We run chilled food warehouses, and our own automation group builds the vehicles that work in them. Tall crate stacks still go between roller stations on hand trucks, and some topple. We need a driverless floor vehicle that takes one loaded Euro pallet from a station, carries it guarded at the sides and held at both ends, and hands it over through either end. It must hold the load with the power off, and also when a full pallet overruns at transfer speed.

People walk in the same aisles. The halls are damp and are wiped, never hosed. One fitter with hand tools must be able to take out the battery and the controls with the upper structure in place.

We want a mid-priced vehicle. We are a sheet-metal and machine shop; at this volume, hardened moulds and press tools do not pay.

| Item | Target or limit |
|---|---|
| Volume | 60 a year |
| Load | EUR pallet 1200 x 800 x 144, 800 kg, 1.77 m high in all |
| Stations | roller tops 545 mm high, 0.2 m/s; first roller 950 mm from the parked vehicle's centre, nothing nearer than 900 |
| Pallet arriving off line | up to 30 mm |
| Travel speed | at least 1 m/s |
| Outline, ends shut | 1700 long, 1300 wide, 3000 high |
| Turning circle | 2.0 m |
| Empty mass | 600 kg at most |
| Floor | level, with local steps and dips of 10 mm |
| Opening or closing an end | 4 s |
| Charging | our 48 V floor chargers, two sprung contacts 100 mm apart |
| Run between charges | 7 h |
| Air | 2 to 8 °C, damp |
| Safety | ISO 3691-4 |

The designer's answer:

**What stations and aisles decide**

At the mass limit the laden vehicle weighs 1400 kg. Rolling resistance of 2.5% takes 343 N and a start at 0.5 m/s² another 700 N, so I need about 1050 N at the floor. The harder problem is the tall stack on a short vehicle.

All stations have one height, so nothing has to lift. Forks would have to reach under a pallet that lies on rollers, and would need a counterweight. I choose a flat base 300 high, an adapter frame to 400 and a roller deck with its tops at 545.

A steered wheel at one end with a fixed axle 475 from the middle would swing the far handles on a radius of 1305, a 2.6 m circle. Two drive wheels at mid-length, run against each other, keep them within 900, so 1.8 m. Each wheel has a 2.4 Nm servo on a 25:1 gearbox: 56 Nm at 94%, and 1120 N for the pair at 100 mm radius. At 3000 rpm that is 1.26 m/s. The wheel runs on two 6010 bearings on a hollow C45 stub, so the gearbox shaft carries torque only.

**Keeping the drive wheels pressed down**

Drive wheels fixed between four castors hang free over a dip. Sprung ones press equally hard laden and empty. I join each drive wheel to the front castor of its side by a rocking arm of 19 mm S355. The pivot lies 280 ahead of the wheel and 195 behind the castor, so the wheel gets 195/475 = 41% of what the pivot carries. A centred load puts 63% on the pivots, which leaves 26% for the drive wheels. At a friction of 0.6 they hold 1.5 m/s², or 1.3 as the castors trail in forward travel. A pivot nearer the wheels would grip better, but the pivots are also the line over which the frame tips forward.

That line also places the front roller, 120 ahead of it. A full pallet on that roller alone tips with 800 x 0.12 = 96 kg m. I budget 470 kg empty; a tally of the plates comes nearer 535. With some 66 kg of that in the bogies and the frame's centre about 313 behind the pivots, 126 to 147 kg m hold the rear down, 1.3 to 1.5 times enough.

The chassis is S235 with walls of 4.76 mm, laser-cut with tabs that locate the cross plates for welding. Both pivot holes of a side are reamed after welding.

**Passing the pallet on**

Seven driven rollers stand 152.4 apart, twelve links of 08B chain. Motors inside the rollers would need seven drives and seven sets of leads. One 50 Nm gearmotor turns the rear roller, and chains pass the drive on. It pulls 50/0.0413 = 1.2 kN; 5% resistance under 800 kg is 0.4 kN. At the 80 Nm peak a chain carries 2.5 kN on its 32.5 mm pitch radius, about a seventh of its breaking load. Sheet infills between the rollers leave gaps of 3 mm, and a case covers the chains.

The lane is 824 wide. Acetal wedges on the posts open it at 15° for a pallet that comes in aside.

**Closing the ends**

A full-width door would swing into the station, and a shutter is weak against an overrun. Two narrow gates at each end, 127 wide, overlap the load by 67 on each side and reach only 875 from the centre when open.

A full pallet at 0.2 m/s carries 16 J. Shared by two rubber stops that each give 7 mm, that is 2.3 kN a stop. The pallet meets a stop about 109 from the hinge and the link pulls at an arm of 42, so the link sees 6 kN. A motor holding the gate directly would need 250 Nm. Instead one crank swings both gates of an end through half a turn and stands at dead centre when they are shut. The pull then runs through its axis, and an 8 Nm worm gearmotor is enough; a gate needs under 1 Nm to swing. The crank has its own 3207 bearing in a housing on a beam between the posts, so the gearmotor's shaft takes no side load.

Posts, panels and gates are aluminium, to keep weight low down. The panes are polycarbonate. Pressure-sensitive pads and edges on the gates stop and reopen them.

**Making, wiring and service**

Most pieces are laser-cut and many of them bent, which needs no tooling. Shafts, hubs and roller ends are turned. Corner shells and gate feet are needed 240 times a year and take knocks, so they are moulded in PC-ABS in aluminium tools, with 1° of draft on their outer walls. Lamp housings, with openings facing several ways, are printed in PA12. Drives, castors, bearings, battery, scanners and controllers are bought.

Electronics sit in two drawers whose plugs dock into sockets on the bulkheads. A fixed harness joins these with two sealed connectors in the deck, and leads climb inside the posts. Each wheel motor's leads hang in a loop between two clamps, because the motor rises and falls with its arm.

Assembly runs from chassis, bogies and harness to corners, deck and conveyor. Then the side frames drop over four spigots, and the gate drives and gates follow. Drawers, battery and covers go in last, so they come out first.

**Check against the brief**

- Load: met in height. The top of the stack is at 2313, the lowest bracket above it at 2447. The strength of cross beams and chassis under 800 kg isn't shown; it has to be worked out with the pallet on the last roller.
- Stations: sizes and speed met. Tops are at 545, speed 0.2 m/s, open gates stay 25 clear of the 900 line, and a pallet reaches the station's first roller 50 before its centre passes my front roller. The castors' rating is met on an even floor only: with the full pallet on the last roller and the castors trailing forward, each rear castor stands under 535 to 550 kg. That is too much for a 500 kg castor, so all four are rated at 600. On a twisted floor one can bear half of frame and pallet, 602 to 635 kg, so the larger castors need a higher rating.
- Pallet off line by 30: met in size, since the wedges take 35; whether the drive pushes a full pallet across is to be tested.
- Speed: met, 1.26 m/s.
- Outline: met, 1514 x 1166 x 2676 over links, handle pods and gate motors.
- Turning circle: met, 1.8 m.
- Mass: met as drawn, at 470 or at 535 kg. Two more batteries bring the higher figure to 563, which leaves 37 kg for the nets, larger castors and protection from damp; to be weighed.
- Floor: met for smooth dips along the track; a drive wheel follows about 20 mm. Missed for a sharp 10 mm step from rest: the front castors carry 37% of 1270 kg and need 0.75 of that as a push, 3.5 kN, against the 1.9 kN that the tyres hold at a friction of 0.6. With a run-up it is to be tested. It needs larger castor wheels and more load on the drive wheels, as even 200 mm castors ask 2.2 kN; both have to be worked out against base height and tipping. The frame rests on four points, so a twisted floor can unload one rear castor and load the other, which that rating must cover.
- Ends: met by the gates, 180° at 60°/s is 3 s. The nets that they still need must keep to the 4 s both up and down; to be tested.
- Held without power: met by dead centre and worm. Overrun: the link reaches 240 MPa of 355; the stops' stiffness and the deflection of the crank beam are to be tested.
- Charging: met in spacing; copper bars 40 wide lie 100 apart, with ramps for the contacts. They are 26 above the floor; the contacts' height and stroke must be asked of the buyer.
- 7 h: missed in steady laden travel, else to be tested. 48 V x 34 Ah allows 233 W on average, and about 100 W goes to electronics. Rolling at 1 m/s takes 343 W more, so 7 h need 65 Ah before losses, and about 81 if motors and gearboxes lose a quarter of their power: two more such batteries, for which room must be found.
- Damp and cold: missed in the drawers and rollers, else to be tested. The wheels' and cranks' bearings and the deck connectors are sealed, but the drawers are not. Their units need a housing or coating against condensation, and the rollers sealed bearings.
- Service: met as drawn. Four screws free an end's covers and four more a drawer; the battery weighs 14 kg. The two added ones must also come out with the upper structure in place.
- ISO 3691-4: to be assessed. Two 270° scanners, four stop buttons, safe torque-off and spring brakes are there for it.
- Volume: suits 60 a year. Price: not costed; bought parts and shop hours have to be added up.

Of three more weak spots a setting in the drives answers the first, and the other two are open. I estimate that the laden frame tips at 2.6 m/s², and at about 2.3 with the pallet against its front stops. The motors' peak of 3 kN could brake at 2.2 to 2.4, so the drives are set to a fixed cap of 80 Nm a wheel when braking, 1.6 kN or 1.3 m/s², and the scanners' fields are lengthened to suit; this needs a test on the damp floor, where a friction below 0.6 can let the tyres slide first. Cap and fields must then follow the measured grip. The gates leave the middle of each end open, where a crate can slide out; it needs a net that rolls down within the 4 s, and whose hold has to be tested. The rear drawer's connectors have no spare place; whether the leads of nets and batteries fit their free contacts has to be worked out.

The model that follows doesn't have the larger castor wheels, the drive wheels' greater share of the load, the nets, the added batteries or the protection from damp. All five hold up its release.

design.py (build123d, millimetres) builds the pieces and their assembly, and ends with product, the parts list, where each made piece names the folder of its shop programs. Its other words: bodies: what moves as one, the first standing still; joins: how the copies of a body hold; joints: a tree, each at 0 in the pose drawn; stops: copies that meet at the end of a range; loops: pins that close a linkage; couples: gears, screws, belts and cables; rolls: how it runs on the floor; cables: drawn only; order: each copy with the way it comes from, and how far; show: about six seconds of the product at work; along: threaded on before the wire is fixed; carries: the load of its use; yearly: how many are made in a year; spec: the ratings, loads, sizes and flows of such a product; drives: what moves each axis; tools: tool points with their payload. Part 1 of 5:

FILE: design.py
"""Pallet AGV: differential-drive base, roller deck and guard enclosure with four gates. The front is -y."""
from functools import cache
from math import atan2, cos, degrees, hypot, pi, radians, sin, sqrt, tan

from build123d import *


# ---------------------------------------------------------------- sizes
STRIP, SKIN, SHEET, STOUT, PLATE, HEAVY, SLAB, THICK = 1.52, 1.9, 3.04, 3.42, 4.76, 6.35, 9.53, 12.7  # stock sheet and plate
CLEAR = {3: 3.4, 4: 4.5, 5: 5.5, 6: 6.6, 8: 9, 10: 11}  # clearance holes
RIVET_NUT = {6: 9, 8: 11}  # holes for rivet nuts
WELD_NUT_HOLE, PANEL_DEVICE_HOLE = 12.5, 22.5  # DIN 929 M10; IEC 60947-5-1
PITCH = {3: 0.5, 4: 0.7, 5: 0.8, 6: 1, 8: 1.25, 10: 1.5}
SIDES = (-1, 1)
CORNERS = ((-1, -1), (1, -1), (1, 1), (-1, 1))

# Base, outside
BASE_X, BASE_Y, BASE_LOW, BASE_TOP, CORNER_R = 450, 650, 30, 300, 90
SLOT_LOW, SLOT_TOP, SLOT_DEPTH = 165, 200, 60
SLOT_MID = (SLOT_LOW + SLOT_TOP) / 2
CORNER_X, CORNER_Y = BASE_X - CORNER_R, BASE_Y - CORNER_R
CORNER_BACK, CAP_PROUD, CAP_WING, BUMPER_LOW = 29, 5, 75, 92
DRAFT, ROOF_T, FOOT_T, FOOT_HEIGHT, TOWER_D, CAP_RIM, SIGHT_D, SIGHT_Z = 1, 3, 4, 29, 18, 36, 20, 250
BUMPER_WING = [(-22, BUMPER_LOW), (-CAP_WING, 122), (1 - CAP_WING, 143), (-58, SLOT_LOW)]
CAP_OUTLINE = [(-20, SLOT_TOP), (-21, 228), (-CAP_WING, 256), (1 - CAP_WING, 286), (-62, BASE_TOP + ROOF_T)]
SIDE_COVER, END_COVER = CORNER_Y - CORNER_BACK - 1, CORNER_X - CORNER_BACK - 1  # half lengths
SIDE_COVER_SCREWS, END_COVER_SCREWS = (-480, -160, 160, 480), (-165, -55, 55, 165)
CAMERA_X, CAMERA_Z, FEELER_IN, FEELER_Z = 225, 262, 25, 224
CAMERA_L, FEELER_L = 30, 25
COVER_T, SEAM = STRIP, 1  # the seam lies between a cover and a corner's wing
LENS_Z, LENS_H, LENS_T, LENS_GAP = 66, 24, 3, 0.2
LAMP_R, LAMP_POST, LAMP_SCREW = 52, 38, (58, 48)  # along and across the corner's diagonal
SCANNER_R, SCANNER_TOP, SCANNER_SCREW, SCANNER_FIX_Z = 48, 262, 20, 281
CAP_SCREWS = ((49, -12), (-12, 49))

# Chassis
DECK_T, DECK_EDGE = HEAVY, 30
FRAME_LOW, FRAME_TOP, FLOOR_Z, FLOOR_T = 35, BASE_TOP - DECK_T, 42, STOUT
FLOOR_TOP = FLOOR_Z + FLOOR_T
WALL_X, WALL_Y, WEB_X, BULKHEAD_Y = BASE_X - SLOT_DEPTH, BASE_Y - SLOT_DEPTH - PLATE, 196, 80
WALL_IN, WEB_IN, WEB_END = WALL_X - PLATE, WEB_X - PLATE, WALL_Y - PLATE
DIAGONAL = 905  # x + y of the cut corners
DIAGONAL_R = (DIAGONAL - CORNER_X - CORNER_Y) / sqrt(2)
DIAGONAL_SCREW = 16
WALL_END = DIAGONAL - PLATE * sqrt(2) - WALL_IN
TAB, TAB_PLAY, BULKHEAD_TABS, FLOOR_TABS = 30, 0.3, (100, 230), (170, 370)
HATCH_X, HATCH_TOP, HATCH_SCREW_X, HATCH_SCREW_Z, BATTERY_BAR_Z = 186, 272, 212, (225, 272), 82
DECK_SCREWS = [(s * 360, y) for s in SIDES for y in (-490, -165, 165, 490)]
WALL_PORT_Y, WALL_PORT_Z, WEB_PORT_Z, FLOOR_PORT_X, FLOOR_PORT_Z = 365, 245, 267, 160, 84  # cable ways
WALL_PORT, WEB_PORT, FLOOR_PORT = (60, 44, 15), (100, 28, 8), (42, 56, 10)  # width, height, corner radius
SKIRT_STOP = (BASE_X - COVER_T - 0.5 - WALL_X, BASE_Y - COVER_T - 0.5 - WALL_Y)  # reach from a side wall, and from an end wall
SKIRT_STOP_X, SKIRT_STOP_Y, SKIRT_STOP_Z = 260, (-385, -150, 150, 385), 40
ISOLATOR_Y, ISOLATOR_L, CHARGE_SOCKET_Y, SERVICE_Z = 200, 45, 275, 245  # on the right wall

# Running gear
WHEEL_R, WHEEL_W, WHEEL_X, HUB_R, HUB_LIP = 100, 60, 350, 85, 3
HUB_W = WHEEL_W + HUB_LIP
ARCH_R = WHEEL_R + 6
PIVOT_Y, PIVOT_Z, PIVOT_D, BOGIE_SWING = -280, 110, 25, 3
BOGIE_X = (WEB_X + WALL_IN) / 2
ARM_T, ARM_TOP, ARM_BOSS = 19.05, 200, 68
BUSH_D, BUSH_L, BUSH_FLANGE, PIVOT_TUBE_D, PIVOT_TUBE_BORE = 32, 30, 3, 50.8, 28.575
PIVOT_TUBE_L = WALL_IN - WEB_X - 2 * BUSH_FLANGE - 1
PIN_D = PIVOT_D - 0.05
PIN_FROM, PIN_TO, KEEPER_SLOT, KEEPER_SCREWS = 187, 404, 4.5, ((-16, 24), (16, 24))
SPIGOT_D, SPIGOT_L, STUB_FLANGE, STUB_PCD = 90, 5, 15, 110
STUB_X = BOGIE_X + ARM_T / 2 - SPIGOT_L  # the gearbox face; the wheel's parts are measured outward from it
HUB_IN = WHEEL_X - WHEEL_W / 2 - STUB_X
WHEEL_BEARING = (50, 80, 16)
BEARING_GAP, RING_NUT_T, SLEEVE_PCD, SLEEVE_FLANGE_D, SLEEVE_FLANGE_T, SLEEVE_SUNK = 13, 11, 96, 112, 6, 3
NUT_AT = HUB_IN + 2 * WHEEL_BEARING[2] + BEARING_GAP
SLEEVE_AT = HUB_IN + WHEEL_W - SLEEVE_SUNK
GEARBOX_D, GEARBOX_L, GEARBOX_PILOT, GEARBOX_PCD, GEARBOX_SHAFT, GEARBOX_KEY, GEAR_RATIO = 80, 110, 60, 70, 20, 6, 25
MOTOR_L, MOTOR_PCD, MOTOR_FLANGE, MOTOR_SHAFT = 165, 90, 8, 19
MOTOR_LEADS, LEAD_PITCH, LEAD_CLAMP = (9, 6), 22, (44, 20, 14)  # diameters of the power and the encoder lead, and their twin clamp
LEAD_X, LEAD_SHELF, LEAD_Z = 110, 54, 203  # a clamp above each motor's axis, and one on the front bulkhead
CASTOR_Y, CASTOR_H, CASTOR_R, CASTOR_TRAIL, CASTOR_TOP_T, CASTOR_OUT = 475, 150, 50, 45, 6, 31
CASTOR_SWEEP, SWEEP_TOP = hypot(CASTOR_TRAIL + CASTOR_R, CASTOR_OUT), 100  # the room in which a castor swivels, also with its bogie on the buffer
CORNER_NOTCH = 36  # how far that room reaches from the middle of a cut corner toward the end wall's bend
CASTOR_PLATE = (120, 140)
CASTOR_HOLES = [(sx * 46, sy * 52.5) for sx, sy in CORNERS]
BUFFER_H = 20
STOPS = [(y, ARM_TOP + BUFFER_H + abs(y - PIVOT_Y) * sin(radians(BOGIE_SWING))) for y in (-CASTOR_Y, 0)]  # y and underside of the stop plates

# Drawers. Places are on the rear drawer; the front one is turned half round.
TRAY_X, TRAY_FROM, TRAY_Z, PANEL_PORT_X, PANEL_PORT_Z = 185, 104, 130, 120, 245
CONNECTOR_X, CONNECTOR_SIZE, CONNECTOR_SCREW, CONNECTOR_DEPTH = 85, (111, 34), 69, 26  # heavy-duty connectors, size 24B: cut-out 112 x 35
DOCKING_Z, POWER_DOCKING_Z, PLACES, PLACE_PITCH = 244, 196, 6, 14.7  # each has six places for modules
DOCKING_FLANGE, DECK_FLANGE, HOOD_EAR, HOOD_SIZE, HOOD_H = 4, 8, 6, (120, 43), 64
DOCKING_SCREWS = [(s * CONNECTOR_SCREW, 0) for s in SIDES]
DECK_SOCKET_SCREWS = [(sx * 130 / 2, sy * 32 / 2) for sx, sy in CORNERS]  # bulkhead housing, size 24B: four M4
UNITS = {  # width, length, height, places
    "Servo drive": (80, 140, 40, [(-120, 205), (0, 235), (120, 205)]),
    "Converter": (100, 150, 40, [(-120, 400)]),
    "Contactor": (56, 56, 62, [(-32, 370), (32, 370)]),
    "Fuse block": (100, 45, 40, [(0, 458)]),
    "Precharge resistor": (50, 36, 25, [(35, 535)]),
    "Brake chopper": (100, 45, 40, [(-110, 535)]),
    "Computer": (200, 130, 55, [(-60, 235)]),
    "Router": (90, 110, 30, [(120, 200)]),
    "Safety controller": (130, 100, 90, [(-95, 390)]),
    "Charge contactor": (56, 56, 62, [(20, 380)]),
    "Loudspeaker": (70, 70, 35, [(0, 0)]),  # on the outside of the front drawer's panel
}
POWER_UNITS, CONTROL_UNITS, SPEAKER_Z = list(UNITS)[:6], list(UNITS)[6:-1], 246
UNIT_EAR, UNIT_FOOT = 8, 3
BOARD_AT, BOARD_SIZE, BOARD_T, BOARD_SPACER = (122, 400), (100, 130), 1.6, 10
BOARD_HOLES = [(sx * 45, sy * 60) for sx, sy in CORNERS]
NODE_SOCKETS = {"left lamp": (-30, 56), "left end feeler": (-12, 56), "right end feeler": (12, 56), "right lamp": (30, 56), "right side feeler": (43, 42), "left side feeler": (43, 26),
                "gate": (24, -56), "dock": (0, -56), "photocell": (-20, -56)}
POWER_SOCKETS = {"supply": (-41, 46), "trunk": (-41, 27), "coil 1": (-43, 9), "coil 2": (-43, -3), "relays": (-43, -17), "safety": (-43, -39), "battery": (-26, 22),
                 "drive 1": (43, -40), "drive 2": (43, -18), "drive 3": (43, 4)}
SIGNAL_SOCKETS = {"trunk": (-41, 38), "loudspeaker": (-43, 14), "safety controller": (-43, 0), "computer": (-43, -18), "router": (-43, -38), "charge coil": (43, -22), "relays": (43, -40)}
LIGHT_BOARD_SIZE = (90, 26)
BATTERY, BATTERY_SCREW_X = (210, 495, 75), 70
CHARGE_Y, CHARGE_T, CHARGE_BAR_X, CHARGE_BAR_SCREW = 470, 10, 50, 35
CHARGE_BLOCK, CHARGE_BAR, RAMP, RAMP_TIP = (224, 208), (40, 140), 15, (1, 0.5)  # the ramps press the charger's sprung contacts down
TERMINAL_SLEEVE, LUG_T, LUG_L, SPRING_WASHER_T = (6.4, 12, 20), 2.5, 34, 1.5
CHARGE_SCREWS = [(sx * 96, sy * 50) for sx, sy in CORNERS]

# Adapter frame and conveyor deck
NECK_X, NECK_Y, NECK_TOP = 345, 485, 400
NECK_SCREW_X, NECK_SCREW_Y = 316, (-430, -130, 130, 430)
NECK_END_T, APRON_T, BEAM_T = STOUT, STOUT, STOUT
CONVEYOR_X, CONVEYOR_Y, CONVEYOR_R, BEAM_W, BEAM_H = 510, 662, 30, 38.1, 133.35
BEAM_IN, BEAM_X, BEAM_TOP, BEAM_END = CONVEYOR_X - BEAM_W, CONVEYOR_X - BEAM_W / 2, NECK_TOP + BEAM_H, 592
GUARD_WING, GUARD_HEAD, GUARD_SCREWS = 145, 83, ((115, 422), (51, 495))
DOCK_SIZE, DOCK_Z, DOCK_SCREWS, DOCK_EYE_SCREWS = (150, 36, 72), 388, ((-50, 412), (50, 412)), ((-40, 380), (40, 380))
DOCK_WINDOW, DOCK_WINDOW_T, DOCK_WINDOWS = (52, 42, 3), 1.5, [(s * 32, DOCK_Z + 3) for s in SIDES]
CHAIN_PITCH, TEETH, CHAIN_ROLLER, TOOTH_W, SPROCKET_D, SPROCKET_BODY = 12.7, 16, 8.51, 7.2, 70, 52  # ISO 606 08B-1
PITCH_R = CHAIN_PITCH / sin(pi / TEETH) / 2
ROLLER_LINKS, DRIVE_LINKS, DRIVE_SLOPE, TRACKS = 12, 7, 45, (430, 455)  # centre distances in links
FRONT_ROLLER_Y, ROLLER_PITCH, ROLLER_COUNT = PIVOT_Y - 120, ROLLER_LINKS * CHAIN_PITCH, 7
ROLLER_Y = [FRONT_ROLLER_Y + k * ROLLER_PITCH for k in range(ROLLER_COUNT)]
ROLLER_D, ROLLER_WALL, ROLLER_Z, ROLLER_END, ROLLER_TUBE = 82.55, 2.5, 504, 461, (-457, 399)
ROLLER_BEARING, AXLE_D, AXLE_FLAT = (20, 42, 12), 22.225, 2.5
AXLE_RAIL_T, AXLE_SLOT = STOUT, 20.6
AXLE_END, AXLE_SHOULDER = BEAM_IN + AXLE_RAIL_T + 2, BEAM_IN - 1
INFILL_Y, INFILL_TOP, INFILL_H, INFILL_TAB, NIP_GAP = [y + ROLLER_PITCH / 2 for y in ROLLER_Y[:-1]], ROLLER_Z + 10, 22, 24, 3
AXLE_KEEPER_TOP, AXLE_KEEPER_SCREWS = ROLLER_Z + 28, [(y, ROLLER_Z + 20) for y in INFILL_Y]
MOTOR_GUARD_BACK, MOTOR_GUARD_SCREWS = 10, [(s * 250, NECK_TOP - 14) for s in SIDES]  # behind the rear roller's axis
RUN_X, RUN_Z, RUN_PORT = -90, NECK_TOP + 25, (70, 18, 6)  # where the upper leads pass under the rollers
ROLLER_SPACER_L = BEAM_IN - SKIN - 0.5 - ROLLER_END
CROSS_Y, CROSS_W, CROSS_H, CROSS_SCREW = 265, 101.6, 44.45, 22
CASE_X, CASE_T, CASE_END, CASE_NOTCH_D = 416, HEAVY, 582, SPROCKET_BODY + 4  # chain case
FEED_X, FEED_SLIDE, FEED_HUB, FEED_SET_SCREW = CASE_X - CASE_T - SLAB, 4, 11, 19  # face of the conveyor gearmotor
FEED_Y = ROLLER_Y[-1] - DRIVE_LINKS * CHAIN_PITCH * cos(radians(DRIVE_SLOPE))
FEED_Z = ROLLER_Z - DRIVE_LINKS * CHAIN_PITCH * sin(radians(DRIVE_SLOPE))
PILOT_SEAT = (GEARBOX_PILOT + 0.1, 3.2)
FEED_SCREWS = [(s * 62, z) for s in SIDES for z in (-26, 2)]  # from the gearmotor's axis
LANE_X, GUIDE_BACK, GUIDE_EDGE, GUIDE_END, GUIDE_TOP = 412, 476, 502, 568, 585
GUIDE_SCREW_Y, TRAY_SCREW_Y = [s * y for s in SIDES for y in (75, 220, 370, 510)], (-480, -160, 160, 480)
WEDGE_ANGLE, WEDGE_T, WEDGE_Z, WEDGE_END, WEDGE_SCREW_Y, WEDGE_SEAT = 15, 25, 564, 690, (643, 669), 8
WEDGE_SLEEVE_D, WEDGE_FLANGE, POST_WASHER_T = 10, (14, 2), 4
PHOTOCELL_Y, PHOTOCELL_Z, PHOTOCELL_L = 545, 562, 12
STUMP_W, STUMP_WALL, STUMP_TOP, STUMP_SLANT, STUMP_SCREW_Z = 38.1, HEAVY, 790, 30, (615, 685, 755)

# Enclosure
POST_Y, POST_W, POST_L, POST_WALL, HEIGHT = 685, 50.8, 101.6, 4.5, 2650
POST_X, POST_FACE = CONVEYOR_X - POST_W / 2, CONVEYOR_X - POST_W
POST_IN, POST_TOP, RAIL_W = POST_Y - POST_L, HEIGHT - 11.5, 38.1
STUMP_X, STUMP_Y = POST_FACE + POST_WALL + STUMP_W / 2, BEAM_END + STUMP_W / 2
WAIST_LOW, WAIST_TOP, WAIST_X = 1590, 1760, 525
CONTROL_Y, CONTROL_Z, CONTROL_LEAD_X, SWITCH_L = (400, 460, 520), (WAIST_LOW + WAIST_TOP) / 2, 476, 30  # mode, reset, brake release: on the right side
PANEL_Y, PANEL_X, WINDOW_Y, GUSSET_Y, HEAD_GUSSET_Y, SILL_Z = 650, CONVEYOR_X + SHEET, 482, 320, 345, 590
PANEL_HOLE, PANEL_SCREW_Y, LOWER_PANEL_Z, UPPER_PANEL_Z = 5, 640, (600, 950, 1300), (1880, 2250, 2615)
PANEL_HEAD_SCREWS, PANEL_FOOT_SCREWS = ((-170, 2620), (170, 2620)), ((-CROSS_Y, 505), (CROSS_Y, 505))
PANE_T, PANE_Y = 4, 575
LOWER_PANE_SCREWS = [(s * y, z) for s in SIDES for y, z in ((543, 900), (543, 1300), (250, 574))]
UPPER_PANE_SCREWS = [(s * 420, z) for s in SIDES for z in (1810, 2560)]
SIGN_Y, SIGN_LOW, SIGN_TOP = 520, 1950, 2345
SIGN_SCREWS = [(s * 505, z) for s in SIDES for z in (1968, 2327)]
POD_W, POD_WALL, POD_LOW, POD_TOP, POD_Y, POD_SCREW_Z = 69.85, 3, 1345, 1585, 619, (1405, 1525)
POD_X, POD_FACE = PANEL_X + POD_W / 2, POD_Y + POD_W / 2
HANDLE_Z, HANDLE_SPAN, STOP_Y, STOP_Z = (POD_LOW + POD_TOP) / 2, 179, 612, 1810
STOP_L, STOP_NUT_HOLE = 20, 40
HAND_HOLE_D, HAND_HOLE_Y, HAND_HOLE_PITCH = 50, 618, 60  # one behind each stop button, one above it
POST_COVER, POST_COVER_Z, POST_COVER_SCREWS = (62, 146, 6), STOP_Z + HAND_HOLE_PITCH / 2, ((0, -64), (0, 64))
TOP_BAR_T, TOP_BAR_LOW, TOP_BAR_SCREWS = SHEET, 2575, [(s * POST_X, z) for s in SIDES for z in (2600, 2624)]
ANTENNA_X = -250

# Gates. u runs from the hinge along the blade, v from the hinge toward the load.
HINGE_X, HINGE_Y, HINGE_Z, HINGE_PIN = 490, 710, (725, 1800, 2499), 12
HINGE_T, CURL_R, CURL_ANGLE, KNUCKLE_H, STRAP_H = HEAVY, 11, 290, 44, 72
FORK_SHORT, FORK_LONG, FORK_W, EAR_NOSE, FORK_END, EAR_WELD = 24, 125, 40, 13, 12, 4
FORK_EARS, FORK_SCREWS = (-FORK_SHORT - HINGE_T, FORK_LONG), (-46, 45)  # from the knuckle: the ears' undersides, and a screw on each side of the short ear
BLADE_W, BLADE_T, BLADE_WALL, BLADE_LOW, BLADE_TOP, BLADE_FROM, EDGE_T, FOOT_H = 127, 25.4, 2.5, 605, 2535, 30, 8, 35
EYE_R, EYE_TOP = 14, BLADE_TOP + THICK + 2  # the lever's eye on the top hinge's pin
HEAD_EARS, HEAD_SCREWS = (EYE_TOP + FORK_EARS[0] - FORK_EARS[1], BLADE_TOP - 1 - HINGE_T, EYE_TOP), (2420, 2462, 2572)  # the top hinge's fork
FORK_SCREW_Z = [*(hinge + z for hinge in HINGE_Z[:2] for z in FORK_SCREWS), *HEAD_SCREWS]
STRAP_SLEEVE_D, STRAP_SLEEVE_L, STRAP_WASHER = 15, 23, (9, 28, 3)
PALLET_STOP, PALLET_STOP_Z, PALLET_STOP_SCREWS, PALLET_STOP_PLATE = (70, 40, 40), 665, ((-50, 0), (50, 0)), 4
PAD_W, PAD_T, STOP_PAD_T, EDGE_LIP, GATE_PAD_Z, FOOT_PAD_Z = 110, 20, 6, 6, (700, 2445), (580, 630)
GATE_SWITCH_U, GATE_SWITCH_Z, GATE_SWITCH_L, GATE_SWITCH_THREAD, SENSING_GAP = 135, 2465, 62, 50, 2.5
TARGET, TARGET_SCREWS = (116, 30), ((-18, 0), (18, 0))
SWITCH_BRACKET_Y, SWITCH_BRACKET_W, SWITCH_BRACKET_SCREWS = 654, 36, ((0, 602), (0, 634))
BLADE_U, BLADE_V, BLADE_FACE = BLADE_FROM + BLADE_W / 2, BLADE_T / 2 - CURL_R, BLADE_T - CURL_R
GATE_SWITCH_X, GATE_SWITCH_Y = HINGE_X - GATE_SWITCH_U, HINGE_Y - BLADE_FACE - SHEET - SENSING_GAP  # the sensing face
LEVER_R, LEVER_ANGLE, CRANK_R, CRANK_Y, LINK_BOW, LINK_W = 56, 35, 40, 631, 37, 30
LEVER_U, LEVER_V = LEVER_R * cos(radians(LEVER_ANGLE)), -LEVER_R * sin(radians(LEVER_ANGLE))
LINK_DX, LINK_DY = HINGE_X - LEVER_U, HINGE_Y - LEVER_V - CRANK_Y  # from the crank's axis to the lever's pin
LINK_L, LINK_ANGLE = hypot(LINK_DX, LINK_DY) + CRANK_R, atan2(LINK_DY, LINK_DX)  # at dead centre when the gate is shut
CRANK_PIN = (CRANK_R * cos(LINK_ANGLE), CRANK_R * sin(LINK_ANGLE))
LINK_PIN, LINK_BORE, LINK_SHOULDER, LINK_WASHER_T = 12, 14, 12, 3
LINK_Z = BLADE_TOP + THICK + LINK_WASHER_T + 1
CRANK_Z, CRANK_T, CRANK_HUB, CRANK_SHAFT, CRANK_KEY, CRANK_FLOAT = LINK_Z + SLAB + 1, 16, 44, 16, 5, 0.1
CRANK_BEARING, CIRCLIP_GROOVE, CIRCLIP_T = (35, 72, 27), (33, 1.6), 1.5  # 3207; DIN 471
CRANK_BEAM_W, CRANK_BEAM_H, CRANK_BEAM_R, CRANK_BEAM_Z, END_PLATE_T = 107, 50, 7.2, CRANK_Z + CRANK_T + 1.5, SLAB
CRANK_BEAM_SCREWS = [(s * 33, 2560) for s in SIDES]
HOUSING, HOUSING_Z, HOUSING_SCREWS = (160, 82.55, 31.75), CRANK_BEAM_Z + PLATE, [(sx * 68, sy * 26) for sx, sy in CORNERS]
CRANK_SEAT, CRANK_JOURNAL, CRANK_KEYWAY, CRANK_RELIEF = HOUSING_Z - CRANK_Z, 31.5, 28, 23
CRANK_H = CRANK_SEAT + CRANK_JOURNAL
WORM_Z, WORM_CASE, WORM_H, WORM_FLANGE, WORM_PILOT, GATE_MOTOR_END = HOUSING_Z + HOUSING[2], (80, 76), 60, 8, 62, 163
WORM_SCREWS = [(sx * 50, sy * 34) for sx, sy in CORNERS]
POST_PORTS = {"top": (CRANK_Y, 2615), "switch": (604, GATE_SWITCH_Z), "pads": (604, 2425)}  # cable ways in a post's inner face

# Load
PALLET_Z, PALLET_H, CRATE_PITCH, CRATE_LAYERS, LOAD_TRAVEL = ROLLER_Z + ROLLER_D / 2, 144, 126, 12, 1500

# ---------------------------------------------------------------- drawing aids
CUT = Mode.SUBTRACT
UP, DOWN = (Align.CENTER, Align.CENTER, Align.MIN), (Align.CENTER, Align.CENTER, Align.MAX)


def level(z):
    """Sketch plane with (x, y), facing up."""
    return Plane.XY.offset(z)


def side(x):
    """Sketch plane with (y, z), facing +x."""
    return Plane.YZ.offset(x)


def front(y):
    """Sketch plane with (x, z), facing -y."""
    return Plane.XZ.offset(-y)


def diagonal(r):
    """Sketch plane with (across, z) on a corner's diagonal, facing outward."""
    return Plane((r / sqrt(2), r / sqrt(2), 0), x_dir=(-1, 1, 0), z_dir=(1, 1, 0))


def on_diagonal(r, across):
    return (r - across) / sqrt(2), (r + across) / sqrt(2)


def ring_of(pcd, count, start=0):
    return [(pcd / 2 * cos(radians(start + k * 360 / count)), pcd / 2 * sin(radians(start + k * 360 / count))) for k in range(count)]


def mirrored(half):
    """An outline from its half at positive u."""
    return [*half, *((-p[0], *p[1:]) for p in reversed(half))]


def outline(points):
    """A face through (u, v) or (u, v, corner radius)."""
    corners = [Vector(*p[:2]) for p in points]
    if sum(a.cross(b).Z for a, b in zip(corners, corners[1:] + corners[:1])) < 0:
        corners.reverse()
    with BuildSketch() as sketch:
        Polygon(*corners, align=None)
        for u, v, radius in (p for p in points if len(p) == 3):
            fillet(sketch.vertices().sort_by_distance((u, v, 0))[0], radius)
    return sketch.sketch


def folded(points, t, r):
    """Section of a bent sheet: one face runs through the points, the metal lies to its left, r is the inside radius."""
    path = [Vector(*p) for p in points]
    ways = [(b - a).normalized() for a, b in zip(path, path[1:])]
    near, far = [], []
    for p, a, b in zip(path, ways[:1] + ways, ways + ways[-1:]):
        q, turn = p + Vector(-a.Y - b.Y, a.X + b.X) * (t / (1 + a.dot(b))), a.cross(b).Z
        bends = abs(turn) > 1e-6
        near.append((p.X, p.Y, r + t * (turn > 0)) if bends else (p.X, p.Y))
        far.append((q.X, q.Y, r + t * (turn < 0)) if bends else (q.X, q.Y))
    return outline(near + far[::-1])


def quadrant(r, back=CORNER_BACK):
    """Plan of a corner with radius r about the origin."""
    return outline([(-back, -back), (r, -back), (r, r, r), (-back, r)])


def hollow_section(w, h, wall, r):
    with BuildSketch() as sketch:
        RectangleRounded(w, h, r)
        if r > wall:
            RectangleRounded(w - 2 * wall, h - 2 * wall, r - wall, mode=CUT)
        else:
            Rectangle(w - 2 * wall, h - 2 * wall, mode=CUT)
    return sketch.sketch


def rect(u0, u1, v0, v1, r=0, mode=Mode.ADD):
    with Locations(((u0 + u1) / 2, (v0 + v1) / 2)):
        RectangleRounded(abs(u1 - u0), abs(v1 - v0), r, mode=mode) if r else Rectangle(abs(u1 - u0), abs(v1 - v0), mode=mode)


def circles(spots, d, mode=CUT):
    with Locations(*spots):
        Circle(d / 2, mode=mode)


def slots(spots, length, d, angle=0):
    with Locations(*spots):
        SlotOverall(length, d, rotation=angle, mode=CUT)


def block(x0, x1, y0, y1, z0, z1, mode=Mode.ADD):
    with Locations(((x0 + x1) / 2, (y0 + y1) / 2, (z0 + z1) / 2)):
        Box(abs(x1 - x0), abs(y1 - y0), abs(z1 - z0), mode=mode)


def bosses(plane, spots, d, height, mode=Mode.ADD):
    with Locations(plane), Locations(*spots):
        Cylinder(d / 2, height, align=UP, mode=mode)


def holes(plane, spots, d, depth):
    """Holes that go in from the plane, against the way it faces."""
    with Locations(plane), Locations(*spots):
        Cylinder(d / 2, depth, align=DOWN, mode=CUT)


def countersinks(plane, spots, d, depth):
    """Seats for ISO 10642 screws."""
    holes(plane, spots, CLEAR[d], depth)
    with Locations(plane), Locations(*spots):
        Cone(0, 1.12 * d, 1.12 * d, align=DOWN, mode=CUT)


def turned(points):
    """Revolves a profile of (radius, z) or (radius, z, chamfer) about Z."""
    profile = []
    for before, p, after in zip(points[-1:] + points, points, points[1:] + points[:1]):
        here = Vector(*p[:2])
        profile += [here + (Vector(*q[:2]) - here).normalized() * p[2] for q in (before, after)] if len(p) == 3 else [here]
    revolve(Plane.XZ * outline([(p.X, p.Y) for p in profile]), Axis.Z)


def keyway(shaft, key, z0, z1):
    """DIN 6885 keyway in a hub, toward +x."""
    block(0, keyway_depth(shaft, key), -key / 2, key / 2, z0, z1, CUT)


def keyway_depth(shaft, key):
    return shaft / 2 + key / 2 - 0.2


def shaft_key(shaft, key, z0, z1):
    block(0, keyway_depth(shaft, key) - 0.3, -key / 2, key / 2, z0, z1)


def tab_slot(u, v, du, dv):
    rect(u - (du + TAB_PLAY) / 2, u + (du + TAB_PLAY) / 2, v - (dv + TAB_PLAY) / 2, v + (dv + TAB_PLAY) / 2, mode=CUT)


def window(u, v, du, dv, r, mode=CUT):
    rect(u - du / 2, u + du / 2, v - dv / 2, v + dv / 2, r, mode)


def connector_openings(spots, screws, d, mode=CUT):
    """The window and the tapped holes of a connector."""
    for u, v in spots:
        window(u, v, CONNECTOR_SIZE[0] + 1, CONNECTOR_SIZE[1] + 1, 3, mode)
        circles([(u + du, v + dv) for du, dv in screws], d, mode)


def ramped(length, t, tip):
    """Section of a plate whose ends slope down to the thickness tip."""
    return outline(mirrored([(length / 2, 0), (length / 2, tip), (length / 2 - (t - tip) / tan(radians(RAMP)), t)]))


# ---------------------------------------------------------------- chassis
TIE_SLOTS = [(y, z + SLAB / 2) for y, z in (*STOPS, (CASTOR_Y, CASTOR_H))]
DOCKING_SPOTS = [(-CONNECTOR_X, DOCKING_Z), (0, POWER_DOCKING_Z), (CONNECTOR_X, DOCKING_Z)]
SERVICE_SPOTS = [(y, SERVICE_Z) for y in (ISOLATOR_Y, CHARGE_SOCKET_Y)]
SWEEP_NOTCH = sqrt((CASTOR_SWEEP + 5) ** 2 - (WALL_IN - BOGIE_X) ** 2)  # half the length that a swivelling castor takes of a wall


@cache
def side_wall():
    with BuildPart() as wall:
        extrude(front(0) * folded([(0, FRAME_LOW), (0, FRAME_TOP), (-94, FRAME_TOP)], PLATE, PLATE), WALL_END, both=True)
        with BuildSketch(side(0)):
            circles([(0, WHEEL_R)], 2 * ARCH_R, Mode.ADD)  # the wheel comes off through this arch
            rect(-ARCH_R, ARCH_R, 0, WHEEL_R)
            for s in SIDES:
                rect(s * 135, s * 235, 60, 155, 20)
                window(s * WALL_PORT_Y, 107, 70, 95, 20, Mode.ADD)
                window(s * WALL_PORT_Y, WALL_PORT_Z, *WALL_PORT, Mode.ADD)
                rect(s * (CASTOR_Y - SWEEP_NOTCH), s * (WALL_END + 30), 0, SWEEP_TOP, 15)
            for y, z in TIE_SLOTS:
                with Locations((y, z)):
                    Rectangle(TAB + TAB_PLAY, SLAB + TAB_PLAY)
        extrude(amount=-PLATE, mode=CUT)
        holes(side(0), [(PIVOT_Y, PIVOT_Z)], PIVOT_D, PLATE)
        holes(side(0), [(PIVOT_Y + y, PIVOT_Z + z) for y, z in KEEPER_SCREWS], 5, PLATE)
        holes(side(0), [(y, SLOT_MID) for y in SIDE_COVER_SCREWS], 5, PLATE)
        holes(level(FRAME_TOP), [(x - WALL_X, y) for x, y in DECK_SCREWS if x > 0], 5, PLATE)
        holes(level(FRAME_TOP), [(NECK_SCREW_X - WALL_X, y) for y in NECK_SCREW_Y], WELD_NUT_HOLE, PLATE)
    return wall.part


@cache
def make_right_wall():
    with BuildPart() as wall:
        add(side_wall())
        holes(side(0), SERVICE_SPOTS, PANEL_DEVICE_HOLE, PLATE)
    return wall.part


@cache
def make_left_wall():
    return mirror(side_wall(), Plane.YZ)


@cache
def make_web():
    with BuildPart() as web:
        with BuildSketch(side(0)):
            rect(-WEB_END, WEB_END, FRAME_LOW, FRAME_TOP)
            rect(-56, 56, 0, 162, 15, CUT)  # the gearbox rises and falls in here
            circles([(PIVOT_Y, PIVOT_Z)], PIVOT_D)
            window(0, WEB_PORT_Z, *WEB_PORT)
            for s in SIDES:
                rect(s * 110, s * 235, 65, 120, 20, CUT)
                rect(s * 325, s * 410, 65, 120, 20, CUT)
                rect(s * (CASTOR_Y - SWEEP_NOTCH), s * (CASTOR_Y + SWEEP_NOTCH), 0, SWEEP_TOP, 15, CUT)
                for z in BULKHEAD_TABS:
                    tab_slot(s * (BULKHEAD_Y + PLATE / 2), z, PLATE, TAB)
                for y in FLOOR_TABS:
                    tab_slot(s * y, FLOOR_Z + FLOOR_T / 2, TAB, FLOOR_T)
            for y, z in TIE_SLOTS:
                tab_slot(y, z, TAB, SLAB)
        extrude(amount=PLATE / 2, both=True)
    return web.part


@cache
def make_bulkhead():
    with BuildPart() as bulkhead:
        with BuildSketch(front(0)):
            rect(-WEB_IN, WEB_IN, FRAME_LOW, FRAME_TOP)
            for z in BULKHEAD_TABS:
                rect(-WEB_X, WEB_X, z - TAB / 2, z + TAB / 2)
            connector_openings(DOCKING_SPOTS, DOCKING_SCREWS, 5)
            circles([(s * LEAD_X, LEAD_Z) for s in SIDES], 5)
            for s in SIDES:
                window(s * FLOOR_PORT_X, FLOOR_PORT_Z, *FLOOR_PORT)
        extrude(amount=-PLATE)
    return bulkhead.part


@cache
def make_floor():
    with BuildPart() as floor:
        with BuildSketch():
            rect(-WEB_IN, WEB_IN, BULKHEAD_Y + PLATE, WEB_END)
            for y in FLOOR_TABS:
                rect(-WEB_X, WEB_X, y - TAB / 2, y + TAB / 2)
            circles([(s * BOGIE_X, CASTOR_Y) for s in SIDES], 2 * CASTOR_SWEEP + 10)
            slots([(s * CHARGE_BAR_X, CHARGE_Y) for s in SIDES], 106, 36, 90)
            circles([(x, CHARGE_Y + y) for x, y in CHARGE_SCREWS], 5)
        extrude(amount=FLOOR_T)
    return floor.part


@cache
def make_end_wall():
    with BuildPart() as wall:
        plan = mirrored([(WALL_IN + PLATE / sqrt(2), WALL_END + PLATE / sqrt(2) - WALL_Y), (DIAGONAL - WALL_Y, 0)])
        extrude(level(FRAME_LOW) * folded(plan, PLATE, PLATE), FRAME_TOP - FRAME_LOW)
        with BuildSketch(front(0)):
            rect(-HATCH_X, HATCH_X, 0, HATCH_TOP, 10)
            circles([(s * HATCH_SCREW_X, z) for s in SIDES for z in (*HATCH_SCREW_Z, BATTERY_BAR_Z)], 5, Mode.ADD)
        extrude(amount=PLATE, mode=CUT)
        for s in SIDES:
            corner = Pos(s * CORNER_X, CORNER_Y - WALL_Y) * Rot(0, 0, 45 - 45 * s) * diagonal(DIAGONAL_R).location
            holes(corner, [(k * DIAGONAL_SCREW, z) for k in SIDES for z in (SLOT_MID, SCANNER_FIX_Z)], 5, PLATE)
            with BuildSketch(Plane(corner)):  # the castor swivels through here
                rect(-s * 80, s * CORNER_NOTCH, 0, SWEEP_TOP, 15)
            extrude(amount=-PLATE, mode=CUT)
    return wall.part


@cache
def make_stop_plate():
    with BuildPart() as plate:
        with BuildSketch():
            Rectangle(WALL_IN - WEB_X, 50)
            Rectangle(WALL_IN - WEB_X + 2 * PLATE, TAB)
            Circle(4, mode=CUT)
        extrude(amount=SLAB / 2, both=True)
    return plate.part


@cache
def make_skirt_stop():
    """Takes a kick on the skirt."""
    with BuildPart() as stop:
        with BuildSketch():
            rect(0, SKIRT_STOP[0], 0, SKIRT_STOP[1], 3)
        extrude(amount=PLATE)
    return stop.part


@cache
def make_castor_plate():
    half, long = (WALL_IN - WEB_X) / 2, CASTOR_PLATE[1] / 2
    with BuildPart() as plate:
        with BuildSketch():
            add(outline([(-half, -long), (half, -long), (half, long - 34), (half - 34, long), (-half, long)]))
            Rectangle(2 * half + 2 * PLATE, TAB)
            circles(CASTOR_HOLES, 10)
        extrude(amount=SLAB / 2, both=True)
    return plate.part


@cache
def make_top_deck():
    with BuildPart() as deck:
        with BuildSketch():
            RectangleRounded(2 * (BASE_X - DECK_EDGE), 2 * (BASE_Y - DECK_EDGE), CORNER_R - DECK_EDGE)
            circles([(s * NECK_SCREW_X, y) for s in SIDES for y in NECK_SCREW_Y], CLEAR[10])
            connector_openings([(s * CONNECTOR_X, 0) for s in SIDES], DECK_SOCKET_SCREWS, 4)
        extrude(amount=-DECK_T)
        countersinks(level(0), DECK_SCREWS, 5, DECK_T)
        holes(level(0), [(sx * (CORNER_X + x), sy * (CORNER_Y + y)) for sx, sy in CORNERS for x, y in CAP_SCREWS], 5, DECK_T)
    return deck.part


# ---------------------------------------------------------------- bogies and wheels
@cache
def make_bogie_arm():
    """Lies flat: x is the vehicle's y, y its height above the wheel's axis."""
    top, pad, nose = ARM_TOP - WHEEL_R, CASTOR_H + THICK - WHEEL_R, -CASTOR_Y - 55
    with BuildPart() as arm:
        with BuildSketch():
            add(outline([(ARM_BOSS, -ARM_BOSS, ARM_BOSS - 8), (ARM_BOSS, top, 35), (nose, top, 12), (nose, pad), (-CASTOR_Y + 100, pad, 30), (PIVOT_Y - 45, -38, 45), (-40, -ARM_BOSS, 100)]))
            circles([(0, 0)], SPIGOT_D)
            circles(ring_of(STUB_PCD, 6), 8)
            circles([(PIVOT_Y, PIVOT_Z - WHEEL_R)], PIVOT_TUBE_D + 0.4)
            slots([(PIVOT_Y / 2 - 20, 22)], 140, 76)
        extrude(amount=ARM_T / 2, both=True)
    return arm.part


@cache
def make_castor_pad():
    with BuildPart() as pad:
        with BuildSketch():
            RectangleRounded(*CASTOR_PLATE, 14)
            circles(CASTOR_HOLES, 10)
        extrude(amount=THICK)
    return pad.part


@cache
def make_pivot_tube():
    end, seat, r = PIVOT_TUBE_L / 2, PIVOT_TUBE_L / 2 - BUSH_L - 1, BUSH_D / 2
    with BuildPart() as tube:
        turned([(r, -end, 0.5), (PIVOT_TUBE_D / 2, -end, 1), (PIVOT_TUBE_D / 2, end, 1), (r, end, 0.5), (r, seat), (PIVOT_TUBE_BORE / 2, seat), (PIVOT_TUBE_BORE / 2, -seat), (r, -seat)])
    return tube.part


@cache
def make_pivot_bush():
    r, bore = BUSH_D / 2 + 0.035, PIVOT_D / 2 + 0.025  # pressed into the tube, which closes the bore to its running size
    with BuildPart() as bush:
        turned([(bore, -BUSH_L, 0.5), (r, -BUSH_L, 0.8), (r, 0), (22, 0), (22, BUSH_FLANGE, 0.5), (bore, BUSH_FLANGE, 0.5)])
    return bush.part


@cache
def make_pivot_pin():
    r, length, slot = PIN_D / 2, PIN_TO - PIN_FROM, WALL_X - PIN_FROM
    with BuildPart() as pin:
        turned([(0, 0), (r, 0, 2), (r, length, 1), (4, length), (4, length - 14), (3.4, length - 14), (3.4, length - 20), (0, length - 20)])  # M8 for a puller
        block(-r, r, PIVOT_D / 2 - KEEPER_SLOT, PIVOT_D, slot - 0.1, slot + PLATE + 0.14, CUT)
    return pin.part


@cache
def make_keeper():
    with BuildPart() as keeper:
        with BuildSketch():
            rect(-28, 28, PIVOT_D / 2 - KEEPER_SLOT + 0.2, 36, 3)
            circles(KEEPER_SCREWS, CLEAR[5])
        extrude(amount=PLATE)
    return keeper.part


@cache
def make_stub_axle():
    seat, end = WHEEL_BEARING[0] / 2, NUT_AT + RING_NUT_T + 0.5
    with BuildPart() as stub:
        turned([(GEARBOX_PILOT / 2, 0, 0.5), (SPIGOT_D / 2 - 0.015, 0, 0.8), (SPIGOT_D / 2 - 0.015, SPIGOT_L), (65, SPIGOT_L, 0.5), (65, STUB_FLANGE, 1),
                (28.5, STUB_FLANGE), (28.5, HUB_IN, 0.5), (seat, HUB_IN), (seat, NUT_AT - 2), (seat - 1.2, NUT_AT - 2), (seat - 1.2, NUT_AT + 1),
                (seat, NUT_AT + 1), (seat, end, 1.2), (18, end, 0.5), (18, 4, 0.5), (GEARBOX_PILOT / 2, 4)])
        holes(level(STUB_FLANGE), ring_of(STUB_PCD, 6), CLEAR[8], STUB_FLANGE - SPIGOT_L)
        holes(level(STUB_FLANGE), ring_of(GEARBOX_PCD, 4, 45), CLEAR[6], STUB_FLANGE)
    return stub.part


@cache
def make_wheel_hub():
    seat, width, face, recess = WHEEL_BEARING[1] / 2 - 0.01, WHEEL_BEARING[2], WHEEL_W - SLEEVE_SUNK, SLEEVE_FLANGE_D / 2
    with BuildPart() as hub:
        turned([(seat, 0, 0.5), (HUB_R, 0, 1.5), (HUB_R, WHEEL_W), (HUB_R + HUB_LIP, WHEEL_W), (HUB_R + HUB_LIP, HUB_W, 0.5), (recess, HUB_W, 0.5), (recess, face), (seat, face, 0.8),
                (seat, width + BEARING_GAP), (seat - 3, width + BEARING_GAP), (seat - 3, width), (seat, width)])
        holes(level(face), ring_of(SLEEVE_PCD, 6), 6, 14)
        holes(level(face), ring_of(SLEEVE_PCD, 6), 5, 18)
        holes(level(HUB_W), ring_of(138, 12, 15), 18, HUB_W)
    return hub.part


@cache
def make_bearing_spacer():
    with BuildPart() as spacer:
        turned([(25.1, 0, 0.3), (28.25, 0, 0.3), (28.25, BEARING_GAP, 0.3), (25.1, BEARING_GAP, 0.3)])
    return spacer.part


@cache
def make_drive_sleeve():
    rim, end = SLEEVE_FLANGE_D / 2 - 0.03, SLEEVE_AT + SLEEVE_FLANGE_T
    with BuildPart() as sleeve:
        turned([(GEARBOX_SHAFT / 2, 7, 1), (17, 7, 1), (17, SLEEVE_AT), (rim, SLEEVE_AT, 0.5), (rim, end, 0.5), (14, end, 0.5), (14, 42), (GEARBOX_SHAFT / 2, 42)])
        keyway(GEARBOX_SHAFT, GEARBOX_KEY, 7, 42)
        holes(level(end), ring_of(SLEEVE_PCD, 6), CLEAR[6], SLEEVE_FLANGE_T)
    return sleeve.part


@cache
def make_tyre():
    # Pressed over the hub's knurl, up to its lip. The steel band inside the tread is not drawn
    with BuildPart() as tyre:
        turned([(HUB_R - 0.045, 0), (WHEEL_R, 0, 3), (WHEEL_R, WHEEL_W, 3), (HUB_R - 0.045, WHEEL_W, 0.5)])
    return tyre.part


@cache
def make_ring(bore, outside, width):
    """A bearing's ring."""
    with BuildPart() as ring:
        turned([(bore / 2, 0, 0.3), (outside / 2, 0, 0.3), (outside / 2, width, 0.3), (bore / 2, width, 0.3)])
    return ring.part


@cache
def make_ring_nut():
    """KM 10."""
    with BuildPart() as nut:
        turned([(25, 0), (28.5, 0), (28.5, 1), (35, 3), (35, RING_NUT_T, 0.5), (25, RING_NUT_T)])
        with PolarLocations(35, 4):
            Box(5, 6, 3 * RING_NUT_T, mode=CUT)
    return nut.part


@cache
def make_gearbox():
    """Planetary gearbox, size 80: face at z = 0, motor adapter at -GEARBOX_L."""
    with BuildPart() as case:
        turned([(13, 3), (GEARBOX_PILOT / 2 - 0.01, 3, 0.5), (GEARBOX_PILOT / 2 - 0.01, 0), (GEARBOX_D / 2, 0, 1), (GEARBOX_D / 2, -GEARBOX_L), (13, -GEARBOX_L)])
        with BuildSketch(level(-GEARBOX_L)):
            RectangleRounded(GEARBOX_D + 2, GEARBOX_D + 2, 8)
        extrude(amount=32)
        holes(level(3), [(0, 0)], 26, GEARBOX_L + 3)
        holes(level(-20), [(0, 0)], 56, 50.1)
        holes(level(-20), [(0, 0)], 36.1, GEARBOX_L)
        bosses(level(-GEARBOX_L), [(0, 0)], 70, 4, CUT)
        bosses(level(-GEARBOX_L), ring_of(MOTOR_PCD, 4, 45), 5, 14, CUT)
        holes(level(0), ring_of(GEARBOX_PCD, 4, 45), 6, 14)
    return case.part


@cache
def make_gearbox_output():
    r = GEARBOX_SHAFT / 2 - 0.005
    with BuildPart() as carrier:
        turned([(0, -60), (27.9, -60), (27.9, -20.1), (12.95, -20.1), (12.95, 4), (r, 4), (r, 40, 1), (0, 40)])
        shaft_key(GEARBOX_SHAFT, GEARBOX_KEY, 9, 37)
    return carrier.part


@cache
def make_gearbox_input():
    with BuildPart() as sun:
        turned([(0, -60.2), (27.9, -60.2), (27.9, -70), (18, -70), (18, -104), (MOTOR_SHAFT / 2, -104, 0.5), (MOTOR_SHAFT / 2, -73), (0, -73)])
        keyway(MOTOR_SHAFT, GEARBOX_KEY, -104, -73)
    return sun.part


@cache
def make_drive_motor():
    """Servo motor, flange 80, with brake and encoder in its tail: flange at z = 0."""
    with BuildPart() as motor:
        with BuildSketch():
            RectangleRounded(GEARBOX_D, GEARBOX_D, 8)
            circles(ring_of(MOTOR_PCD, 4, 45), CLEAR[5])
        extrude(amount=-MOTOR_FLANGE)
        turned([(0, 3), (34.99, 3, 0.5), (34.99, 0), (38, 0), (38, -100), (37, -100), (37, -102), (38, -102), (38, -138), (33, -138), (33, -MOTOR_L, 3), (0, -MOTOR_L)])
        block(-13, 13, 30, 68, -132, -108)  # angled power and brake socket
        block(-10, 10, 25, 48, -160, -142)  # encoder socket
        holes(level(3), [(0, 0)], 20, 150)
        holes(level(-15), [(0, 0)], 44, 80)
    return motor.part


@cache
def make_motor_rotor():
    r = MOTOR_SHAFT / 2 - 0.005
    with BuildPart() as rotor:
        turned([(0, 35), (r, 35, 1), (r, 3), (9.97, 3), (9.97, -15.1), (21.5, -15.1), (21.5, -94.9), (9.97, -94.9), (9.97, -146), (0, -146)])
        shaft_key(MOTOR_SHAFT, GEARBOX_KEY, 8, 33)
    return rotor.part


@cache
def make_lead_bracket():
    """Under the motor's two upper screws; its shelf carries the clamp of the motor's leads."""
    clamp = LEAD_X + GEARBOX_L - STUB_X
    with BuildPart() as bracket:
        extrude(side(0) * folded([(LEAD_SHELF, clamp - LEAD_CLAMP[1] / 2), (LEAD_SHELF, -MOTOR_FLANGE), (24, -MOTOR_FLANGE)], SHEET, SHEET), GEARBOX_D / 2, both=True)
        holes(level(-MOTOR_FLANGE), [(0, 0)], GEARBOX_D - 3, SHEET)
        holes(level(-MOTOR_FLANGE), ring_of(MOTOR_PCD, 4, 45)[:2], CLEAR[5], SHEET)
        holes(front(LEAD_SHELF - SHEET), [(s * LEAD_PITCH / 2, clamp) for s in SIDES], 5, SHEET)
    return bracket.part


@cache
def make_lead_clamp():
    """The leads run along y, the thicker one at +x. Its two halves are drawn as one"""
    width, length, height = LEAD_CLAMP
    with BuildPart() as clamp:
        with BuildSketch(front(0)):
            rect(-width / 2, width / 2, 0, height, 2)
            for s, d in zip((1, -1), MOTOR_LEADS):
                circles([(s * LEAD_PITCH / 2, height / 2)], d)
        extrude(amount=length / 2, both=True)
        holes(level(height), [(0, 0)], CLEAR[5], height)
    return clamp.part

@cache
def make_castor_top():
    with BuildPart() as top:
        with BuildSketch(level(CASTOR_H)):
            RectangleRounded(*CASTOR_PLATE, 14)
            circles(CASTOR_HOLES, CLEAR[10])
        extrude(amount=-CASTOR_TOP_T)
        turned([(0, 145), (46, 145), (46, 126, 2), (30, 126), (30, 132), (38, 132), (38, 140), (0, 140)])
    return top.part


@cache
def make_castor_fork():
    with BuildPart() as fork:
        turned([(0, 139.95), (37.95, 139.95), (37.95, 132.05), (29.95, 132.05), (29.95, 125.5), (44, 125.5), (44, 112, 3), (0, 112)])
        extrude(side(0) * outline([(-36, 113), (40, 113), (CASTOR_TRAIL + 22, 30, 18), (CASTOR_TRAIL - 20, 30, 18)]), 6, both=True)
        bosses(side(2 - CASTOR_OUT), [(CASTOR_TRAIL, CASTOR_R)], 19.95, 2 * CASTOR_OUT - 4)
        for x in (-CASTOR_OUT, CASTOR_OUT - 2.9):
            bosses(side(x), [(CASTOR_TRAIL, CASTOR_R)], 28, 2.9)
    return fork.part


@cache
def make_castor_wheel():
    """Its tread is crowned, and it turns apart from its twin."""
    inner, shoulder = 6.1, CASTOR_R - 3
    with BuildPart() as wheel:
        with BuildSketch(Plane.XZ):
            with BuildLine():
                Polyline((shoulder, CASTOR_OUT), (38, CASTOR_OUT), (36, CASTOR_OUT - 3), (10, CASTOR_OUT - 3), (10, inner), (shoulder, inner))
                ThreePointArc((shoulder, inner), (CASTOR_R, (inner + CASTOR_OUT) / 2), (shoulder, CASTOR_OUT))
            make_face()
        revolve(axis=Axis.Z)
    return wheel.part


@cache
def make_buffer():
    """Rubber buffer on its stud: the seat at z = 0."""
    with BuildPart() as buffer:
        turned([(0, -12), (4, -12, 0.6), (4, 0), (12.5, 0), (12.5, BUFFER_H, 2), (0, BUFFER_H)])
    return buffer.part


# ---------------------------------------------------------------- drawers
def unit_screws(name):
    _, length, _, places = UNITS[name]
    return [(x, y + s * (length / 2 + UNIT_EAR)) for x, y in places for s in SIDES]


def drawer(units, panel_screws=()):
    """A tray on two runners, with a panel at its outer end and a flange for the docking plugs at its inner one."""
    panel, underside, r = WALL_Y + PLATE, TRAY_Z - PLATE, HEAVY
    with BuildPart() as tray:
        extrude(front(TRAY_FROM + 20) * folded(mirrored([(TRAY_X, FLOOR_TOP), (TRAY_X, TRAY_Z)]), PLATE, r), TRAY_FROM + 20 - 570)
        extrude(side(0) * folded([(TRAY_FROM, HATCH_TOP - 2), (TRAY_FROM, underside), (panel, underside), (panel, 288)], PLATE, r), TRAY_X - 13, both=True)
        with BuildSketch(front(panel)):
            rect(-228, 228, 145, 288, 6)
        extrude(amount=PLATE)
        with BuildSketch(front(panel)):
            circles([(s * HATCH_SCREW_X, z) for s in SIDES for z in HATCH_SCREW_Z], CLEAR[5], Mode.ADD)
            circles([(x, SLOT_MID) for x in END_COVER_SCREWS], 5, Mode.ADD)
            for spot in panel_screws:
                circles([spot], 4, Mode.ADD)
            for s in SIDES:
                window(s * PANEL_PORT_X, PANEL_PORT_Z, 60, 36, 12, Mode.ADD)
        extrude(amount=PLATE, mode=CUT)
        with BuildSketch(front(TRAY_FROM)):
            connector_openings(DOCKING_SPOTS, DOCKING_SCREWS, 5, Mode.ADD)
        extrude(amount=-PLATE, mode=CUT)
        holes(level(TRAY_Z), [p for name in units for p in unit_screws(name)], 4, PLATE)
        holes(level(TRAY_Z), [(BOARD_AT[0] + x, BOARD_AT[1] + y) for x, y in BOARD_HOLES], 3, PLATE)
    return tray.part


@cache
def make_power_drawer():
    return drawer(POWER_UNITS)


@cache
def make_control_drawer():
    return drawer(CONTROL_UNITS, [(y, SPEAKER_Z) for _, y in unit_screws("Loudspeaker")])


@cache
def make_unit(name):
    """A bought electrical unit on its foot plate, with its terminals on top."""
    width, length, height, _ = UNITS[name]
    with BuildPart() as unit:
        with BuildSketch():
            RectangleRounded(width, length + 4 * UNIT_EAR, 4)
            circles([(0, s * (length / 2 + UNIT_EAR)) for s in SIDES], CLEAR[4])
        extrude(amount=UNIT_FOOT)
        if name.lower().endswith("contactor"):
            turned([(0, 0), (width / 2 - 1, 0), (width / 2 - 1, height - 10, 3), (0, height - 10)])
            bosses(level(height - 10), [(0, -13), (0, 13)], 10, 10)
        elif name == "Loudspeaker":
            turned([(0, 0), (width / 2 - 1, 0), (width / 2 - 1, height, 2), (28, height), (9, height - 10), (0, height - 8)])
        else:
            block(-width / 2, width / 2, -length / 2, length / 2, 0, height - 8)
            for s in SIDES:
                block(6 - width / 2, width / 2 - 6, s * (length / 2 - 16), s * (length / 2 - 2), 0, height)
            if length > 120:
                with Locations((0, 0, height - 8)), GridLocations(10, 0, width // 10 - 1, 1):
                    Box(2.5, length - 44, 7, align=UP)
    return unit.part


def connector_shell(flange, screws, d, body):
    """A flange on z = 0 and a body that reaches from its face to z = body."""
    with BuildPart() as shell:
        with BuildSketch():
            RectangleRounded(2 * CONNECTOR_SCREW + 16, CONNECTOR_SIZE[1] + 10, 5)
            circles(screws, CLEAR[d])
        extrude(amount=flange)
        with BuildSketch(level(flange)):
            RectangleRounded(*CONNECTOR_SIZE, 3)
        extrude(amount=body - flange)
    return shell.part


@cache
def make_docking_socket():
    """On a bulkhead; its mouth guides the plug in as the drawer closes."""
    with BuildPart() as socket:
        add(connector_shell(DOCKING_FLANGE, DOCKING_SCREWS, 5, -CONNECTOR_DEPTH))
        with BuildSketch(level(DOCKING_FLANGE)):
            RectangleRounded(CONNECTOR_SIZE[0] - 6, CONNECTOR_SIZE[1] - 6, 3)
        extrude(amount=-18, mode=CUT)
        chamfer(socket.faces().sort_by(Axis.Z)[-1].inner_wires().sort_by(SortBy.LENGTH)[-1].edges(), 2)
    return socket.part


@cache
def make_docking_plug():
    # Its nose floats 2 mm each way in its flange; the springs of that are not drawn
    with BuildPart() as plug:
        add(connector_shell(DOCKING_FLANGE, DOCKING_SCREWS, 5, -CONNECTOR_DEPTH))
        with BuildSketch(level(DOCKING_FLANGE)):
            RectangleRounded(CONNECTOR_SIZE[0] - 7, CONNECTOR_SIZE[1] - 7, 3)
        extrude(amount=TRAY_FROM - BULKHEAD_Y - PLATE + 8)
        chamfer(plug.faces().sort_by(Axis.Z)[-1].edges(), 2)
    return plug.part


@cache
def make_deck_socket():
    # Its gaskets, to the deck and to the hood, are not drawn
    with BuildPart() as socket:
        add(connector_shell(DECK_FLANGE, DECK_SOCKET_SCREWS, 4, -CONNECTOR_DEPTH))
        with BuildSketch(level(DECK_FLANGE)):
            RectangleRounded(*CONNECTOR_SIZE, 3)
        extrude(amount=14)
        chamfer(socket.faces().sort_by(Axis.Z)[-1].edges(), 1)
        holes(level(DECK_FLANGE), DOCKING_SCREWS, 6, DECK_FLANGE)
    return socket.part


@cache
def make_deck_hood():
    # The leads leave its +y side through glands, which are not drawn
    with BuildPart() as hood:
        with BuildSketch():
            RectangleRounded(*HOOD_SIZE, 6)
        extrude(amount=HOOD_H)
        fillet(hood.faces().sort_by(Axis.Z)[-1].edges(), 4)
        with BuildSketch():
            SlotCenterToCenter(2 * CONNECTOR_SCREW, 14)
            circles(DOCKING_SCREWS, CLEAR[6])
        extrude(amount=HOOD_EAR)
        with BuildSketch():
            RectangleRounded(CONNECTOR_SIZE[0] + 0.6, CONNECTOR_SIZE[1] + 0.6, 3)
        extrude(amount=14.5, mode=CUT)
    return hood.part


def board(size, spots):
    with BuildPart() as blank:
        with BuildSketch():
            RectangleRounded(*size, 2)
            circles(spots, 3.2)
        extrude(amount=BOARD_T)
    return blank.part


@cache
def make_power_board():
    return board(BOARD_SIZE, BOARD_HOLES)


@cache
def make_signal_board():
    return board(BOARD_SIZE, BOARD_HOLES)


@cache
def make_light_board():
    return board(LIGHT_BOARD_SIZE, [(s * LAMP_POST, 0) for s in SIDES])


@cache
def make_board_spacer():
    with BuildPart() as spacer:
        with BuildSketch():
            RegularPolygon(2.75, 6, major_radius=False)
        extrude(amount=BOARD_SPACER)
        bosses(level(-4), [(0, 0)], 3, 4)
        holes(level(BOARD_SPACER), [(0, 0)], 3, 7)
    return spacer.part


@cache
def make_battery():
    width, length, height = BATTERY
    with BuildPart() as battery:
        with BuildSketch(front(0)):
            rect(-width / 2, width / 2, 0, height, 5)
        extrude(amount=length)
        block(width / 2, width / 2 + 24, -150, -100, 18, 58)  # plug
        holes(front(-14), [(s * BATTERY_SCREW_X, BATTERY_BAR_Z - FLOOR_TOP) for s in SIDES], 6, 14)
    return battery.part


@cache
def make_battery_bar():
    with BuildPart() as bar:
        with BuildSketch():
            RectangleRounded(2 * HATCH_SCREW_X + 28, 36, 6)
            circles([(s * BATTERY_SCREW_X, 0) for s in SIDES], CLEAR[6])
            circles([(s * HATCH_SCREW_X, 0) for s in SIDES], CLEAR[5])
        extrude(amount=PLATE)
    return bar.part


@cache
def make_charging_block():
    """Insulator under the floor; z points to the ground."""
    with BuildPart() as insulator:
        extrude(side(0) * ramped(CHARGE_BLOCK[1], CHARGE_T, RAMP_TIP[0]), CHARGE_BLOCK[0] / 2, both=True)
        holes(level(CHARGE_T), [(sx * CHARGE_BAR_X, sy * CHARGE_BAR_SCREW) for sx, sy in CORNERS], CLEAR[6], CHARGE_T)
        holes(level(CHARGE_T), [(s * CHARGE_BAR_X, 0) for s in SIDES], TERMINAL_SLEEVE[1] + 1, CHARGE_T)
        countersinks(level(CHARGE_T), CHARGE_SCREWS, 5, CHARGE_T)
    return insulator.part


@cache
def make_charging_bar():
    """The outer screws hold it. The middle one clamps bar, copper sleeve and cable lug, metal on metal."""
    with BuildPart() as bar:
        extrude(side(0) * ramped(CHARGE_BAR[1], HEAVY, RAMP_TIP[1]), CHARGE_BAR[0] / 2, both=True)
        countersinks(level(HEAVY), [(0, k * CHARGE_BAR_SCREW) for k in (-1, 0, 1)], 6, HEAVY)
    return bar.part


@cache
def make_cable_lug():
    """DIN 46235; the cable leaves toward +x."""
    with BuildPart() as lug:
        with BuildSketch():
            rect(-7.5, 16, -6.5, 6.5, 4)
            Circle(3.2, mode=CUT)
        extrude(amount=LUG_T)
        bosses(side(12), [(0, 4.25)], 8.5, LUG_L - 12)
    return lug.part
